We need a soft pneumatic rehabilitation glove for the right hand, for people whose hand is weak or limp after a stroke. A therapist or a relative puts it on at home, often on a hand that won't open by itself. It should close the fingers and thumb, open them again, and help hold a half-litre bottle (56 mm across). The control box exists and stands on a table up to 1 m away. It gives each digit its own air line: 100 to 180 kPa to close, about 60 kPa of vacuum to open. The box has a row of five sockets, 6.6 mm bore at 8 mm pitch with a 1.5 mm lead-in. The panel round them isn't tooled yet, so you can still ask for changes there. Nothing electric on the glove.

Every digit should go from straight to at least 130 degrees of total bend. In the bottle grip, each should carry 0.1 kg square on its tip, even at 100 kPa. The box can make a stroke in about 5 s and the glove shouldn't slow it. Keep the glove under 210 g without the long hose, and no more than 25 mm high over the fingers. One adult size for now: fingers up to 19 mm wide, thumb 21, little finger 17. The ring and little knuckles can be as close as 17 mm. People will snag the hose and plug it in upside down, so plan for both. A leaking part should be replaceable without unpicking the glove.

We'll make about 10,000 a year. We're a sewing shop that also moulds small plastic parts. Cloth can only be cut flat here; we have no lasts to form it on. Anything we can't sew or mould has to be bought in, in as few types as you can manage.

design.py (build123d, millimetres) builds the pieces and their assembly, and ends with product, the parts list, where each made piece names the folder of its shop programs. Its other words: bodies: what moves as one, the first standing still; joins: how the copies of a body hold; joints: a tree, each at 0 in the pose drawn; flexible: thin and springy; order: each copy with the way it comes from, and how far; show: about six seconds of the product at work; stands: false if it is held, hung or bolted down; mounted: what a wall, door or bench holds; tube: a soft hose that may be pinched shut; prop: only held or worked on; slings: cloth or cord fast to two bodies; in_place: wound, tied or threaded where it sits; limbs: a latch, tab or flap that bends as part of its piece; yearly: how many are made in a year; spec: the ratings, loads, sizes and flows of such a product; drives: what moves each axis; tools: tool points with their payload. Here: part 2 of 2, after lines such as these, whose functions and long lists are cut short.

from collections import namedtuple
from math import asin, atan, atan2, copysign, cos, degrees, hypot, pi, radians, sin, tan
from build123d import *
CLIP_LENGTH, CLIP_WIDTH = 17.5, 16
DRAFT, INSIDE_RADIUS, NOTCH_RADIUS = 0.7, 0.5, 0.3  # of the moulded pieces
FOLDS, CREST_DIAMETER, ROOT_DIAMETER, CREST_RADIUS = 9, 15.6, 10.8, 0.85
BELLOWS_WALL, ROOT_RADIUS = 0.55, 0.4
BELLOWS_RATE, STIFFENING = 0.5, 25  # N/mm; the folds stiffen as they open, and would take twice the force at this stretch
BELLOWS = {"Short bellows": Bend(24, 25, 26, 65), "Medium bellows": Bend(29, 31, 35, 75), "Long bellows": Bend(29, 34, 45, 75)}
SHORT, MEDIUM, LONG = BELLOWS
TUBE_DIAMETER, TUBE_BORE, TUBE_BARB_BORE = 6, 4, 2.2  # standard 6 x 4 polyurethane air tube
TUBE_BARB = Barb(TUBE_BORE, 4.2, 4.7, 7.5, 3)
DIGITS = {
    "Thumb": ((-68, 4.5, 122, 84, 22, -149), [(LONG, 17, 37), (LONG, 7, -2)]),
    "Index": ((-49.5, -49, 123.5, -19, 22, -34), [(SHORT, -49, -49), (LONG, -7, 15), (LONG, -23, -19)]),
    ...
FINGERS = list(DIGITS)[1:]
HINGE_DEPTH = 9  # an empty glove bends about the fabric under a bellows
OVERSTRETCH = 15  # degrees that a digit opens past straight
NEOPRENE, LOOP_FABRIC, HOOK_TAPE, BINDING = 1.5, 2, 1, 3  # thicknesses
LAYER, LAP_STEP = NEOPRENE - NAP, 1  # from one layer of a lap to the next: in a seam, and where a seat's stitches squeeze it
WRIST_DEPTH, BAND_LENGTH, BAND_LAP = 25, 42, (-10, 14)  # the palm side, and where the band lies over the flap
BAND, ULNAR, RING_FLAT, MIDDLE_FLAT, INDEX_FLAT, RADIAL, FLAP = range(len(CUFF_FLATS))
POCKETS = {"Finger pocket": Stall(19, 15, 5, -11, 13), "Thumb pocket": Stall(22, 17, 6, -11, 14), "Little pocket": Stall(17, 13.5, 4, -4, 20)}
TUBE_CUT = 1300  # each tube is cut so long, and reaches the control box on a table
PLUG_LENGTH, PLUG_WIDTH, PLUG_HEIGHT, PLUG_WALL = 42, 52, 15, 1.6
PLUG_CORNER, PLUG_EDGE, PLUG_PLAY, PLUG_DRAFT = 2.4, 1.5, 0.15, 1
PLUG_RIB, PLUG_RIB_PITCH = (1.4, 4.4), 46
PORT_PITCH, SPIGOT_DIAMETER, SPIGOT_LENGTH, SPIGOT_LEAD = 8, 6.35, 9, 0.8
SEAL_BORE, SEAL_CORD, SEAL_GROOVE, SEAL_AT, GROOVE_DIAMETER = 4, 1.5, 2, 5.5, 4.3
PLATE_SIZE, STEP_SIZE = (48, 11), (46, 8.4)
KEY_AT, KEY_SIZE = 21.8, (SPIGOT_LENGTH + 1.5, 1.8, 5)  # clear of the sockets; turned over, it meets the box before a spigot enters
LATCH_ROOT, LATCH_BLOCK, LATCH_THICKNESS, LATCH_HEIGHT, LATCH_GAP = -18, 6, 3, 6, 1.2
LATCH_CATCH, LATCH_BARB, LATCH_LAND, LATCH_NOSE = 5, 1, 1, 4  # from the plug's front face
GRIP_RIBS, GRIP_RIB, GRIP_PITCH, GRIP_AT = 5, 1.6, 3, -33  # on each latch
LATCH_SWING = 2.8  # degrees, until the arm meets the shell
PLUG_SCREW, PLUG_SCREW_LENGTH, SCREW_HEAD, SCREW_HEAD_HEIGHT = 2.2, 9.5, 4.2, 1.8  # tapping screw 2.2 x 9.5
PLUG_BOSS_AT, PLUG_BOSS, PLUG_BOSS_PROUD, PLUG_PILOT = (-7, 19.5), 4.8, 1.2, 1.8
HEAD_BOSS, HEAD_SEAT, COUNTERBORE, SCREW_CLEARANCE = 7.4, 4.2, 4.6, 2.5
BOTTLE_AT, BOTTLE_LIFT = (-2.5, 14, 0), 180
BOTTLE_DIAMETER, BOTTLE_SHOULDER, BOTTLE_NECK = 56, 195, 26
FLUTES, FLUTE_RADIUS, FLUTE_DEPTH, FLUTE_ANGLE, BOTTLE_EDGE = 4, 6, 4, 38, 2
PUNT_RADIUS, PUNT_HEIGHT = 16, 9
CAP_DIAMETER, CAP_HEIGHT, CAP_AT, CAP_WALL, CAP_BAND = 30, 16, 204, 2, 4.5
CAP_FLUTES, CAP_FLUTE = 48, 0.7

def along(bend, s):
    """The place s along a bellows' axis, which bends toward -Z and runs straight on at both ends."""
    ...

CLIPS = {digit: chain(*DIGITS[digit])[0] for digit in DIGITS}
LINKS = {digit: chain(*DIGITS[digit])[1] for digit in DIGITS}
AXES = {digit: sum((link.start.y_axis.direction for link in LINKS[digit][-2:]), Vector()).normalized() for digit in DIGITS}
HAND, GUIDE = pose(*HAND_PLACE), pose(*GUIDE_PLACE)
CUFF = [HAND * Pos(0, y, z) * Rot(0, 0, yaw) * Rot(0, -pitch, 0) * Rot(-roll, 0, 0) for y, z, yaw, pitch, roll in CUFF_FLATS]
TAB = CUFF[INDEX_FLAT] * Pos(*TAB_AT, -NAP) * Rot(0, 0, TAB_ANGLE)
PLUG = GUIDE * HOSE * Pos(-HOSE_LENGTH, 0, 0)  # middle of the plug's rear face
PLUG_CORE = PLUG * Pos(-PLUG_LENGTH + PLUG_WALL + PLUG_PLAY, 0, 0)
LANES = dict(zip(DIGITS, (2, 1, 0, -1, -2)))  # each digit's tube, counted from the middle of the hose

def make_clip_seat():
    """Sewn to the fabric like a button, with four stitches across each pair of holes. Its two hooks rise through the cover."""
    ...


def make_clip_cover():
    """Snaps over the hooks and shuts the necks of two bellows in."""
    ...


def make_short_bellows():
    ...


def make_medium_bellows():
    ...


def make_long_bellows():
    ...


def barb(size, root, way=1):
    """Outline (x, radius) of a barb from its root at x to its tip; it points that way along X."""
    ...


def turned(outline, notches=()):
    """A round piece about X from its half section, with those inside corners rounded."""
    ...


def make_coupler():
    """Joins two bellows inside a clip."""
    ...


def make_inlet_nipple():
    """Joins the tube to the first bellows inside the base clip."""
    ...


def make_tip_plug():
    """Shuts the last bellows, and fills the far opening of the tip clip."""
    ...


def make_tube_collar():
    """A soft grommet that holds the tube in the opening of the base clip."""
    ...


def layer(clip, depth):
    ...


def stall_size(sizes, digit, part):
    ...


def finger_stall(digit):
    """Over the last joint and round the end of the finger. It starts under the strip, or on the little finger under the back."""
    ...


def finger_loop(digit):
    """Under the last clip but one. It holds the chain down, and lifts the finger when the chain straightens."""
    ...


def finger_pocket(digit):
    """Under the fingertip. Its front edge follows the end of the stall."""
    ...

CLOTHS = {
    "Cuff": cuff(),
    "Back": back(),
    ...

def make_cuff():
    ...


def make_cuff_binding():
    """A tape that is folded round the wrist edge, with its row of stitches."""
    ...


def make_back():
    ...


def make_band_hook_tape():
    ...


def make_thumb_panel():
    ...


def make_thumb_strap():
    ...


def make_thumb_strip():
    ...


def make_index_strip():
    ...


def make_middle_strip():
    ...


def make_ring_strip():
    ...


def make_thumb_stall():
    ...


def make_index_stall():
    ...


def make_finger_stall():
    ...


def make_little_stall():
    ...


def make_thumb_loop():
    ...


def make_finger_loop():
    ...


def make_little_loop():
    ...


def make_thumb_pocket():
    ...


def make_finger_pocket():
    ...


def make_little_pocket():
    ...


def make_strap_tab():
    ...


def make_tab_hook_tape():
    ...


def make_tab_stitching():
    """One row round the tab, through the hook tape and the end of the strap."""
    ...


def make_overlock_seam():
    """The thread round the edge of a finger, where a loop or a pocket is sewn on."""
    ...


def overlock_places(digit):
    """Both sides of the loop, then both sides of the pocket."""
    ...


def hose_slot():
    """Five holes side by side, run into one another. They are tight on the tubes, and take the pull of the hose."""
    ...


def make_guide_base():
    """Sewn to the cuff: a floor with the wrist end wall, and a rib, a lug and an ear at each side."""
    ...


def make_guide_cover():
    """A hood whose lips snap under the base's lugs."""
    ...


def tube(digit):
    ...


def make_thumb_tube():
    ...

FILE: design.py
def make_index_tube():
    return tube("Index")


def make_middle_tube():
    return tube("Middle")


def make_ring_tube():
    return tube("Ring")


def make_little_tube():
    return tube("Little")


# ================================================================ plug
def port_way():
    """Half section of the air way through one port; it narrows toward the plate, for draft."""
    return [(PLUG_WALL + TUBE_BARB.length, TUBE_BARB_BORE / 2), (0, TUBE_BARB_BORE / 2 - 0.1), (-PLUG_WALL - SPIGOT_LENGTH, TUBE_BARB_BORE / 2)]


def make_plug_core():
    """Five barbs for the tubes, five spigots with O-rings for the control box, and a key so that it fits one way only."""
    tip, spigot, groove, seal = -PLUG_WALL - SPIGOT_LENGTH, SPIGOT_DIAMETER / 2, GROOVE_DIAMETER / 2, -PLUG_WALL - SEAL_AT
    front, back = seal - SEAL_GROOVE / 2, seal + SEAL_GROOVE / 2
    port = turned([(tip, spigot - SPIGOT_LEAD / 2), (tip + SPIGOT_LEAD, spigot), (front, spigot), (front, groove), (back, groove), (back, spigot),
                   (0, spigot), *barb(TUBE_BARB, PLUG_WALL), *port_way()])
    with BuildPart() as core:
        for (width, height), x, thickness in ((PLATE_SIZE, PLUG_WALL / 2, PLUG_WALL), (STEP_SIZE, -PLUG_WALL / 2 + 0.1, PLUG_WALL + 0.2)):
            with BuildSketch(), Locations((x, 0)):
                Rectangle(thickness, width)
            extrude(amount=height / 2, both=True, taper=DRAFT)
        with BuildSketch(), Locations((0, KEY_AT)):
            Rectangle(PLUG_WALL + KEY_SIZE[0], KEY_SIZE[1], align=(Align.MAX, Align.CENTER))
        extrude(amount=KEY_SIZE[2] / 2, both=True, taper=DRAFT)
        with GridLocations(0, PORT_PITCH, 1, len(DIGITS)):
            Cylinder(TUBE_BORE / 2 - 0.4, 4 * PLUG_WALL, rotation=(0, 90, 0), mode=Mode.SUBTRACT)
            add(port)
    return core.part


def plug_room():
    with BuildPart() as room:
        with BuildSketch(), Locations((-PLUG_LENGTH / 2, 0)):
            RectangleRounded(PLUG_LENGTH - 2 * PLUG_WALL, PLUG_WIDTH - 2 * PLUG_WALL, PLUG_CORNER - PLUG_WALL)
        extrude(amount=PLUG_WALL - PLUG_HEIGHT / 2, taper=PLUG_DRAFT)
        fillet(room.faces().sort_by(Axis.Z)[0].edges(), INSIDE_RADIUS)
    return room.part


def plug_openings():
    """For the hose at the rear, and for the core's step in front."""
    with BuildPart() as openings:
        extrude(Plane.YZ * hose_slot(), amount=-2 * PLUG_WALL)
        with BuildSketch(Plane.YZ.offset(-PLUG_LENGTH)):
            Rectangle(STEP_SIZE[0] + 0.4, STEP_SIZE[1] + 0.4)
        extrude(amount=PLUG_WALL + 0.2)
    return openings.part


def plug_counterbore():
    x, y = PLUG_BOSS_AT
    with BuildPart() as bore:
        with BuildSketch(Plane.XY.offset(-HEAD_SEAT)), Locations((x, -y)):
            Circle(COUNTERBORE / 2)
        extrude(amount=-PLUG_HEIGHT / 2, taper=-PLUG_DRAFT)
    return bore.part


LATCH_INNER = PLUG_WIDTH / 2 + LATCH_GAP


def plug_latch():
    """An arm along one side, which reaches past the front face. Its barb catches in a window of the socket."""
    outer, catch, foot = LATCH_INNER + LATCH_THICKNESS, -PLUG_LENGTH - LATCH_CATCH, PLUG_WIDTH / 2 - PLUG_WALL / 2
    with BuildPart() as latch:
        with BuildSketch() as plan:
            Polygon((LATCH_ROOT + LATCH_BLOCK, foot), (LATCH_ROOT + LATCH_BLOCK / 4, outer), (catch, outer), (catch, outer + LATCH_BARB),
                    (catch - LATCH_LAND, outer + LATCH_BARB), (catch - LATCH_NOSE, outer - LATCH_BARB / 2), (catch - LATCH_NOSE, LATCH_INNER),
                    (LATCH_ROOT, LATCH_INNER), (LATCH_ROOT, foot), align=None)
            fillet(plan.vertices().sort_by_distance((LATCH_ROOT, LATCH_INNER))[0], INSIDE_RADIUS)
            with Locations((GRIP_AT, outer - GRIP_RIB / 8)), GridLocations(GRIP_PITCH, 0, GRIP_RIBS, 1):
                Circle(GRIP_RIB / 2)
        extrude(amount=LATCH_HEIGHT, dir=(0, 0, -1), taper=DRAFT)
    return latch.part


def make_plug_shell():
    """Half of the grip, with one latch; the other half is the same piece turned over. Each one's screw boss stands in a pocket of the other."""
    (x, y), depth = PLUG_BOSS_AT, PLUG_HEIGHT / 2
    with BuildPart() as shell:
        with BuildSketch(), Locations((-PLUG_LENGTH / 2, 0)):
            RectangleRounded(PLUG_LENGTH, PLUG_WIDTH, PLUG_CORNER)
        extrude(amount=-depth, taper=PLUG_DRAFT)
        fillet(shell.faces().sort_by(Axis.Z)[0].edges(), PLUG_EDGE)
        add([plug_room(), plug_openings()], mode=Mode.SUBTRACT)
        add(plug_latch())
        with BuildSketch():
            with Locations((x, -y)):
                Circle(HEAD_BOSS / 2)
            with Locations((2 * PLUG_WALL + 3 * PLUG_PLAY - PLUG_LENGTH, 0)), GridLocations(0, PLUG_RIB_PITCH, 1, 2):  # behind the core's plate
                Rectangle(*PLUG_RIB, align=(Align.MIN, Align.CENTER))
        extrude(amount=PLUG_WALL / 2 - depth, taper=-DRAFT)
        with BuildSketch(Plane.XY.offset(PLUG_BOSS_PROUD)), Locations((x, y)):
            Circle(PLUG_BOSS / 2)
        extrude(amount=PLUG_WALL / 2 - depth - PLUG_BOSS_PROUD, taper=-DRAFT)
        add(plug_counterbore(), mode=Mode.SUBTRACT)
        with Locations((x, -y)):
            CounterBoreHole(SCREW_CLEARANCE / 2, PLUG_BOSS / 2 + PLUG_PLAY, PLUG_BOSS_PROUD)
        with Locations((x, y, PLUG_BOSS_PROUD)):
            Hole(PLUG_PILOT / 2, PLUG_BOSS_PROUD + depth - PLUG_WALL)
    return shell.part


def make_plug_screw():
    tip, shank, head = -PLUG_SCREW_LENGTH, PLUG_SCREW / 2, SCREW_HEAD / 2
    with BuildPart() as screw:
        with BuildSketch(Plane.XZ):
            Polygon((0, tip), (0.2, tip), (shank, tip + 1.8), (shank, 0), (head, 0), (head, 1), (head * 2 / 3, SCREW_HEAD_HEIGHT),
                    (0, SCREW_HEAD_HEIGHT), align=None)
        revolve(axis=Axis.Z)
    return screw.part


def make_plug_seal():
    with BuildPart() as seal:
        Torus((SEAL_BORE + SEAL_CORD) / 2, SEAL_CORD / 2)
    return seal.part


# ================================================================ the bottle
def make_bottle():
    radius, neck, ring, top = BOTTLE_DIAMETER / 2, BOTTLE_NECK / 2, CAP_DIAMETER / 2 + 0.5, CAP_AT + CAP_HEIGHT - CAP_WALL
    with BuildPart() as bottle:
        with BuildSketch() as plan:
            Circle(radius)
            with PolarLocations(radius + FLUTE_RADIUS - FLUTE_DEPTH, FLUTES, start_angle=FLUTE_ANGLE):
                Circle(FLUTE_RADIUS, mode=Mode.SUBTRACT)
            fillet(plan.vertices(), FLUTE_RADIUS / 2)
        extrude(amount=BOTTLE_SHOULDER)
        fillet(bottle.edges().filter_by(Plane.XY), BOTTLE_EDGE)
        with BuildSketch(Plane.XZ):
            Polygon((0, BOTTLE_SHOULDER), (neck, BOTTLE_SHOULDER), (neck, CAP_AT - 2), (ring, CAP_AT - 2), (ring, CAP_AT - 1), (neck, CAP_AT - 1),
                    (neck, top), (0, top), align=None)
        revolve(axis=Axis.Z)
        with Locations((0, 0, PUNT_HEIGHT - PUNT_RADIUS)):
            Sphere(PUNT_RADIUS, mode=Mode.SUBTRACT)
    return bottle.part


def make_bottle_cap():
    with BuildPart() as cap:
        Cylinder(CAP_DIAMETER / 2, CAP_HEIGHT, align=(Align.CENTER, Align.CENTER, Align.MIN))
        fillet(cap.edges().sort_by(Axis.Z)[-1], CAP_WALL / 2)
        Cylinder(BOTTLE_NECK / 2, CAP_HEIGHT - CAP_WALL, align=(Align.CENTER, Align.CENTER, Align.MIN), mode=Mode.SUBTRACT)
        with BuildSketch():
            Circle(CAP_DIAMETER)
            Circle(CAP_DIAMETER / 2 - 0.5, mode=Mode.SUBTRACT)
        extrude(amount=CAP_BAND, mode=Mode.SUBTRACT)
        with BuildSketch(), PolarLocations(CAP_DIAMETER / 2, CAP_FLUTES):
            Rectangle(CAP_FLUTE, CAP_FLUTE)
        extrude(amount=CAP_HEIGHT, mode=Mode.SUBTRACT)
    return cap.part


# ================================================================ assembly
ALL_CLIPS = [place for digit in DIGITS for place in CLIPS[digit]]
ALL_LINKS = [link for digit in DIGITS for link in LINKS[digit]]
PLUG_HALVES = [PLUG, PLUG * Rot(180, 0, 0)]
SCREW_SEAT = Pos(PLUG_BOSS_AT[0], -PLUG_BOSS_AT[1], -HEAD_SEAT) * Rot(180, 0, 0)
SEALS = [PLUG_CORE * Pos(-PLUG_WALL - SEAL_AT, lane * PORT_PITCH, 0) * Rot(0, 90, 0) for lane in LANES.values()]
LONG_FINGERS = ("Index", "Middle", "Ring")

if __name__ == "__main__":
    seat, cover = make_clip_seat(), make_clip_cover()
    coupler, nipple, tip_plug, collar = make_coupler(), make_inlet_nipple(), make_tip_plug(), make_tube_collar()
    short_bellows, medium_bellows, long_bellows = make_short_bellows(), make_medium_bellows(), make_long_bellows()
    stall, loop, pocket, overlock = make_finger_stall(), make_finger_loop(), make_finger_pocket(), make_overlock_seam()
    shell, screw, seal = make_plug_shell(), make_plug_screw(), make_plug_seal()
    assembly = Compound(children=[
        CLOTHS["Cuff"].place * make_cuff(),  # Cuff-1
        CLOTHS["Cuff"].place * make_cuff_binding(),  # Cuff binding-1
        CLOTHS["Band hook tape"].place * make_band_hook_tape(),  # Band hook tape-1
        CLOTHS["Thumb panel"].place * make_thumb_panel(),  # Thumb panel-1
        CLOTHS["Back"].place * make_back(),  # Back-1
        CLOTHS["Thumb strip"].place * make_thumb_strip(),  # Thumb strip-1
        CLOTHS["Index strip"].place * make_index_strip(),  # Index strip-1
        CLOTHS["Middle strip"].place * make_middle_strip(),  # Middle strip-1
        CLOTHS["Ring strip"].place * make_ring_strip(),  # Ring strip-1
        CLOTHS["Thumb stall"].place * make_thumb_stall(),  # Thumb stall-1
        CLOTHS["Index stall"].place * make_index_stall(),  # Index stall-1
        *[finger_stall(digit).place * stall for digit in ("Middle", "Ring")],  # Finger stall
        CLOTHS["Little stall"].place * make_little_stall(),  # Little stall-1
        CLOTHS["Thumb loop"].place * make_thumb_loop(),  # Thumb loop-1
        *[finger_loop(digit).place * loop for digit in LONG_FINGERS],  # Finger loop
        CLOTHS["Little loop"].place * make_little_loop(),  # Little loop-1
        CLOTHS["Thumb pocket"].place * make_thumb_pocket(),  # Thumb pocket-1
        *[finger_pocket(digit).place * pocket for digit in LONG_FINGERS],  # Finger pocket
        CLOTHS["Little pocket"].place * make_little_pocket(),  # Little pocket-1
        CLOTHS["Thumb strap"].place * make_thumb_strap(),  # Thumb strap-1
        CLOTHS["Strap tab"].place * make_strap_tab(),  # Strap tab-1
        CLOTHS["Tab hook tape"].place * make_tab_hook_tape(),  # Tab hook tape-1
        CLOTHS["Strap tab"].place * Pos(0, 0, NEOPRENE / 2) * make_tab_stitching(),  # Tab stitching-1
        *[place * overlock for digit in DIGITS for place in overlock_places(digit)],  # Overlock seam
        *[place * seat for place in ALL_CLIPS],  # Clip seat
        *[place * cover for place in ALL_CLIPS],  # Clip cover
        *[link.start * short_bellows for link in ALL_LINKS if link.kind == SHORT],  # Short bellows
        *[link.start * medium_bellows for link in ALL_LINKS if link.kind == MEDIUM],  # Medium bellows
        *[link.start * long_bellows for link in ALL_LINKS if link.kind == LONG],  # Long bellows
        *[CLIPS[digit][0] * nipple for digit in DIGITS],  # Inlet nipple
        *[CLIPS[digit][0] * collar for digit in DIGITS],  # Tube collar
        *[place * coupler for digit in DIGITS for place in CLIPS[digit][1:-1]],  # Coupler
        *[CLIPS[digit][-1] * tip_plug for digit in DIGITS],  # Tip plug
        GUIDE * make_guide_base(),  # Guide base-1
        GUIDE * make_guide_cover(),  # Guide cover-1
        make_thumb_tube(),  # Thumb tube-1
        make_index_tube(),  # Index tube-1
        make_middle_tube(),  # Middle tube-1
        make_ring_tube(),  # Ring tube-1
        make_little_tube(),  # Little tube-1
        PLUG_CORE * make_plug_core(),  # Plug core-1
        *[place * shell for place in PLUG_HALVES],  # Plug shell
        *[place * SCREW_SEAT * screw for place in PLUG_HALVES],  # Plug screw
        *[place * seal for place in SEALS],  # Plug seal
        Pos(BOTTLE_AT) * make_bottle(),  # Bottle-1
        Pos(BOTTLE_AT) * Pos(0, 0, CAP_AT) * make_bottle_cap(),  # Bottle cap-1
    ])


# ================================================================ product
def made(material, finish, *names, **more):
    return {name: {"folder": name.lower().replace(" ", "_"), "material": material, "finish": finish, **more} for name in names}


def put(copy, place, way, travel=25):
    """An assembly step: the copy comes from that direction of the place."""
    return {"put": [copy], "from": (place * Pos(way)).position - place.position, "travel": travel}


ABOVE, BELOW, BEHIND = (0, 0, 1), (0, 0, -1), (-1, 0, 0)
RATED_BAR, PEAK_BAR, VACUUM_BAR, FASTEST_STROKE = 1.0, 1.8, 0.6, 5
MEAN_DIAMETER, WORN_LEVER = (CREST_DIAMETER + ROOT_DIAMETER) / 2 - BELLOWS_WALL, 2 * HINGE_DEPTH  # the wearer's joint lies twice as deep


def thrust(bend, length, bar):
    """In N: the air on a bellows' mean area, less the spring of its folds at that length."""
    stretch = length - bend.free
    return 0.1 * bar * pi / 4 * MEAN_DIAMETER ** 2 - BELLOWS_RATE * stretch * (1 + max(stretch, 0) / STIFFENING)


def closing_torque(bend, bar):
    """In N m about the fabric, in this grip, less what it takes to bend the folds."""
    return (thrust(bend, bend.length, bar) * HINGE_DEPTH - BELLOWS_RATE * MEAN_DIAMETER ** 2 / 8 * radians(bend.angle)) / 1000


def opening_torque(bend):
    """In N m about the fabric, where it is least: on the wearer's straight finger."""
    return -thrust(bend, bend.length - WORN_LEVER * radians(bend.angle), -VACUUM_BAR) * HINGE_DEPTH / 1000


# Of 12.6 N at 100 kPa, the folds of a long bellows take 3 N in this grip and 11.4 N in the wearer's fist
# On a finger that won't bend, a bellows leans on its horns; with the fabric to steady its clips, it stands 190 to 270 kPa before it squirms
DIGIT_PAYLOAD = 0.1
# A digit closes all the way only in an empty hand, and a finger only with the thumb out of its way
EMPTY_HAND = {"bottle": BOTTLE_LIFT}
THUMB_OPEN = {**EMPTY_HAND, "thumb knuckle": -LINKS["Thumb"][0].bend.angle}

bodies, joints, drives, slings, flows, tools = {"hand": [], "bottle": ["Bottle-1", "Bottle cap-1"]}, [], [], [], [], []
sewing, seating, looping, chaining, closing, piping = [], [], [], [], [], []
joins = [["Guide cover-1", "Guide base-1", "snap"]] + [[f"{a}-1", f"{b}-1", "sew"] for a, b in (
    ("Cuff binding", "Cuff"), ("Band hook tape", "Cuff"), ("Back", "Cuff"), ("Thumb panel", "Cuff"), ("Thumb strap", "Cuff"),
    ("Strap tab", "Thumb strap"), ("Tab hook tape", "Strap tab"), ("Tab stitching", "Strap tab"), ("Guide base", "Cuff"))]
joins.append(["Tab hook tape-1", "Cuff-1", "sew"])  # hook and loop, which the wearer opens, and no seam

for number, digit in enumerate(DIGITS, 1):
    # The digit's copies, from the wrist out
    clips, links, thumb = CLIPS[digit], LINKS[digit], digit == "Thumb"
    first = sum(len(CLIPS[other]) for other in list(DIGITS)[:number - 1])
    seats, covers = ([f"Clip {half}-{first + k + 1}" for k in range(len(clips))] for half in ("seat", "cover"))
    couplers = [f"Coupler-{first - 2 * (number - 1) + k}" for k in range(1, len(links))]
    fittings = [f"Inlet nipple-{number}", *couplers, f"Tip plug-{number}"]
    folded = [f"{link.kind}-{[other for other in ALL_LINKS if other.kind == link.kind].index(link) + 1}" for link in links]
    hose, threads = f"{digit} tube-1", [f"Overlock seam-{4 * number - k}" for k in (3, 2, 1, 0)]
    cloth, loop, pocket = {
        "Thumb": (["Thumb panel-1", "Thumb strip-1", "Thumb stall-1"], "Thumb loop-1", "Thumb pocket-1"),
        "Index": (["Cuff-1", "Back-1", "Index strip-1", "Index stall-1"], "Finger loop-1", "Finger pocket-1"),
        "Middle": (["Cuff-1", "Back-1", "Middle strip-1", "Finger stall-1"], "Finger loop-2", "Finger pocket-2"),
        "Ring": (["Cuff-1", "Back-1", "Ring strip-1", "Finger stall-2"], "Finger loop-3", "Finger pocket-3"),
        "Little": (["Cuff-1", "Back-1", "Little stall-1"], "Little loop-1", "Little pocket-1"),
    }[digit]

    # Each bellows bends one joint, and carries the clip after it
    # It arches along its whole length
    # The bellows of a digit share one valve and bend together as far as the hand lets them; each is listed as a drive of its own
    names = [f"{digit.lower()} {joint}" for joint in (("knuckle", "middle", "end") if digit in LONG_FINGERS else ("knuckle", "end"))]
    carriers = ["hand", *(f"{name} link" for name in names)]
    for k, (link, name) in enumerate(zip(links, names)):
        hinge = link.start * along(link.bend, link.bend.length / 2) * Pos(0, 0, -HINGE_DEPTH)
        opening, shutting = link.bend.angle + OVERSTRETCH / len(links), link.bend.fist - link.bend.angle
        bodies[carriers[k + 1]] = [seats[k + 1], covers[k + 1], fittings[k + 1], folded[k]]
        joints.append({"name": name, "type": "hinge", "on": carriers[k], "moves": carriers[k + 1], "at": hinge.position,
                       "axis": AXES[digit], "range": [-opening, shutting],
                       "after": EMPTY_HAND if thumb else THUMB_OPEN, "flexes": folded[k]})
        drives.append({"joint": name, "by": [fittings[k], folded[k]], "rated": round(closing_torque(link.bend, RATED_BAR), 3),
                       "peak": round(closing_torque(link.bend, PEAK_BAR), 3), "opening": round(opening_torque(link.bend), 3),
                       "speed": round((opening + shutting) / FASTEST_STROKE)})
        if cloth[k + 1] != "Back-1":
            bodies[carriers[k + 1]].append(cloth[k + 1])
            slings.append([cloth[k + 1], carriers[k], carriers[k + 1]])
            joins.append([cloth[k + 1], cloth[k], "sew"])
        # Seat and cover squeeze both necks, drawn shut by the hooks; the clamp is listed once, with the seat that the bellows carries
        joins += [[fittings[k], folded[k], "press"], [fittings[k + 1], folded[k], "press"], [seats[k + 1], folded[k], "clamp"]]
    bodies[carriers[-2]] += [loop, *threads[:2]]
    bodies[carriers[-1]] += [pocket, *threads[2:]]
    # A seat is sewn through the lap under it, and is listed with the upper layer
    upper = [cloth[1] if thumb else cloth[0], *([cloth[2]] if digit in LONG_FINGERS else []), *cloth[-2:]]
    joins += [[seat, panel, "sew"] for seat, panel in zip(seats, upper)]
    joins += [[cover, seat, "snap"] for cover, seat in zip(covers, seats)]
    joins += [[piece, cloth[-1], "sew"] for piece in (loop, pocket, *threads[2:])]
    joins += [[thread, piece, "sew"] for thread in threads[:2] for piece in (loop, cloth[-2])]  # through all three layers
    joins += [[hose, fittings[0], "press"], [hose, "Plug core-1", "press"]]

    # Air runs from the digit's port on the plug to its last bellows
    port = PLUG_CORE * Pos(1 - PLUG_WALL - SPIGOT_LENGTH, LANES[digit] * PORT_PITCH, 0)
    flows.append({"of": "air", "bar": PEAK_BAR, "bore": 2, "in": port.position, "out": (clips[-1] * Pos(-CLIP_LENGTH / 2 - 2, 0, 0)).position})
    pad = layer(clips[-1], 2 * LAYER + stall_size(POCKETS, digit, "pocket").depth + NEOPRENE)
    tools.append({"on": seats[-1], "at": pad.position, "payload_kg": DIGIT_PAYLOAD})

    # Its steps of assembly
    sewing += [put(panel, clip, BELOW if "stall" in panel else ABOVE) for panel, clip in zip(cloth[1:], clips) if panel != "Back-1"]
    seating += [put(seat, clip, ABOVE) for seat, clip in zip(seats, clips)]
    looping += [put(panel, clip, BELOW, 12) for panel, clip in zip((loop, pocket), clips[-2:])]
    looping.append({"put": threads, "in_place": "threaded"})
    # A chain is pushed together straight, laid into its seats and tested for leaks once it is clipped; it is listed clip by clip
    for k, (fitting, sleeve) in enumerate(zip(fittings, [f"Tube collar-{number}", *folded])):
        chaining += [{"group": f"{digit} link {k}", "steps": [{"put": [fitting]}, put(sleeve, clips[k], BEHIND, 12)]},
                     put(f"@{digit} link {k}", clips[k], ABOVE)]
    closing += [put(cover, clip, ABOVE) for cover, clip in zip(covers, clips)]
    piping.append({"put": [hose], "in_place": "threaded"})

# The back is fast to the hand and to all four knuckle links, and folds with each. It is listed as folding with the middle finger's,
# and as part of the little finger's, whose loop and second clip it carries
slings.append(["Back-1", "hand", "middle knuckle link"])
bodies["little knuckle link"].append("Back-1")

opened = {joint["name"]: -BELLOWS[joint["flexes"].rpartition("-")[0]].angle for joint in joints}
opened |= {f"{digit.lower()} knuckle": opened["index knuckle"] for digit in FINGERS}  # the four knuckles rise together
gripping = dict.fromkeys(opened, 0)
# The bottle stands free on the table, and all five digits grip it
joints.append({"name": "bottle", "type": "slide", "on": "hand", "moves": "bottle", "at": BOTTLE_AT, "axis": ABOVE, "range": [0, BOTTLE_LIFT],
               "comes_out": True, "holds_by": ["Finger pocket-1", "Bottle-1"]})

latch_box = [[-PLUG_LENGTH - LATCH_CATCH - LATCH_NOSE - 1, LATCH_INNER - LATCH_GAP / 2, -PLUG_HEIGHT / 2], [LATCH_ROOT - 1, PLUG_WIDTH, 1]]
limbs = [{"name": f"plug latch {k}", "of": f"Plug shell-{k}", "box": latch_box, "range": [0, LATCH_SWING],
          "at": (place * Pos(LATCH_ROOT, LATCH_INNER + LATCH_THICKNESS / 2, 0)).position, "axis": place.z_axis.direction}
         for k, place in enumerate(PLUG_HALVES, 1)]


def stock_bellows(bend):
    return f"blown bellows {CREST_DIAMETER} x {bend.free}, {FOLDS} folds, straight, TPU 88 Shore A, {BELLOWS_RATE} N/mm, {PEAK_BAR} bar"


product = {
    "name": "Soft pneumatic rehabilitation glove",
    "yearly": 10000,
    "pieces": {
        **made("fabric", "black fabric", *CLOTHS),
        "Cuff binding": {"bought": "binding tape 16 wide, folded round the edge", "material": "fabric", "finish": "black fabric"},
        "Tab stitching": {"bought": "polyester sewing thread, black", "material": "fabric", "finish": "black fabric"},
        "Overlock seam": {"bought": "polyester sewing thread, tan", "material": "fabric", "finish": "#b07a45 fabric"},
        **made("ABS", "white plastic", "Clip seat", "Clip cover"),
        **{name: {"bought": stock_bellows(bend), "material": "TPU", "finish": "black rubber", "flexible": True} for name, bend in BELLOWS.items()},
        **made("TPU", "black rubber", "Tube collar"),
        **made("acetal (POM)", "black plastic", "Coupler", "Inlet nipple"),
        **made("acetal (POM)", "white plastic", "Tip plug", "Plug core"),
        **made("ABS", "black plastic", "Guide base", "Guide cover", "Plug shell"),
        **{f"{digit} tube": {"bought": f"polyurethane air tube 6 x 4, 8 bar, cut {TUBE_CUT} long", "material": "TPU", "finish": "black plastic",
                             "flexible": True, "tube": TUBE_DIAMETER} for digit in DIGITS},
        "Plug screw": {"bought": "TAPPING 2.2x9.5"},
        "Plug seal": {"bought": "ORING 4x1.5"},
        "Bottle": {"bought": "PET water bottle 500 ml", "material": "PET", "finish": "clear", "grams": 25, "prop": True},
        "Bottle cap": {"bought": "PET water bottle 500 ml", "material": "HDPE", "finish": "white plastic", "grams": 2, "prop": True},
    },
    "bodies": bodies,
    "joins": joins,
    "joints": joints,
    "limbs": limbs,
    "slings": slings,
    # Supply: air at up to 180 kPa, and a vacuum of some 60 kPa by estimate, from the control box (7.4 V, 6,000 mAh, one pump,
    # five finger valves, pressure sensor), through one port of the plug and one tube for each digit.
    # Nothing on the glove is electric; the box's switch stops pump and valves.
    "drives": drives,
    "tools": tools,
    "order": [
        {"put": ["Cuff-1"]},
        put("Cuff binding-1", HAND, BEHIND),
        {"put": ["Band hook tape-1"], "from": -CUFF[BAND].x_axis.direction, "travel": BAND_LENGTH},
        put("Back-1", HAND, BELOW, 12),
        put("Thumb panel-1", HAND, BELOW),
        *sewing,
        put("Guide base-1", GUIDE, ABOVE),
        *seating,  # while the back lies open, each over the pin that holds the laps together
        *looping,
        *chaining,
        *piping,  # through the guide's end wall and the collar, on to the nipple in the open seat
        *closing,
        put("Guide cover-1", GUIDE, ABOVE),
        {"put": ["Thumb strap-1"], "in_place": "wound"},
        {"group": "tab", "steps": [{"put": ["Strap tab-1"]}, put("Tab hook tape-1", TAB, BELOW), put("Tab stitching-1", TAB, ABOVE)]},
        put("@tab", TAB, ABOVE),
        put("Plug core-1", PLUG, BEHIND),
        *[put(f"Plug seal-{k}", PLUG, BEHIND) for k in range(1, len(DIGITS) + 1)],
        *[put(f"Plug shell-{k}", place, BELOW) for k, place in enumerate(PLUG_HALVES, 1)],
        *[put(f"Plug screw-{k}", place, BELOW) for k, place in enumerate(PLUG_HALVES, 1)],
        {"put": ["Bottle-1", "Bottle cap-1"], "from": ABOVE, "travel": BOTTLE_LIFT},
    ],
    "show": [
        {"move": opened, "seconds": 1.5},
        {"move": {name: 0 for name in opened if not name.startswith("thumb")}, "seconds": 1},
        {"move": gripping, "seconds": 1},
        {"move": opened, "seconds": 1.5},
        {"move": gripping, "seconds": 1.5},
    ],
    "stands": False,
    "mounted": ["Cuff-1"],  # it is worn: the wearer's hand carries the cuff and lies in every stall
    "spec": {"grams": 185, "flows": flows},
}
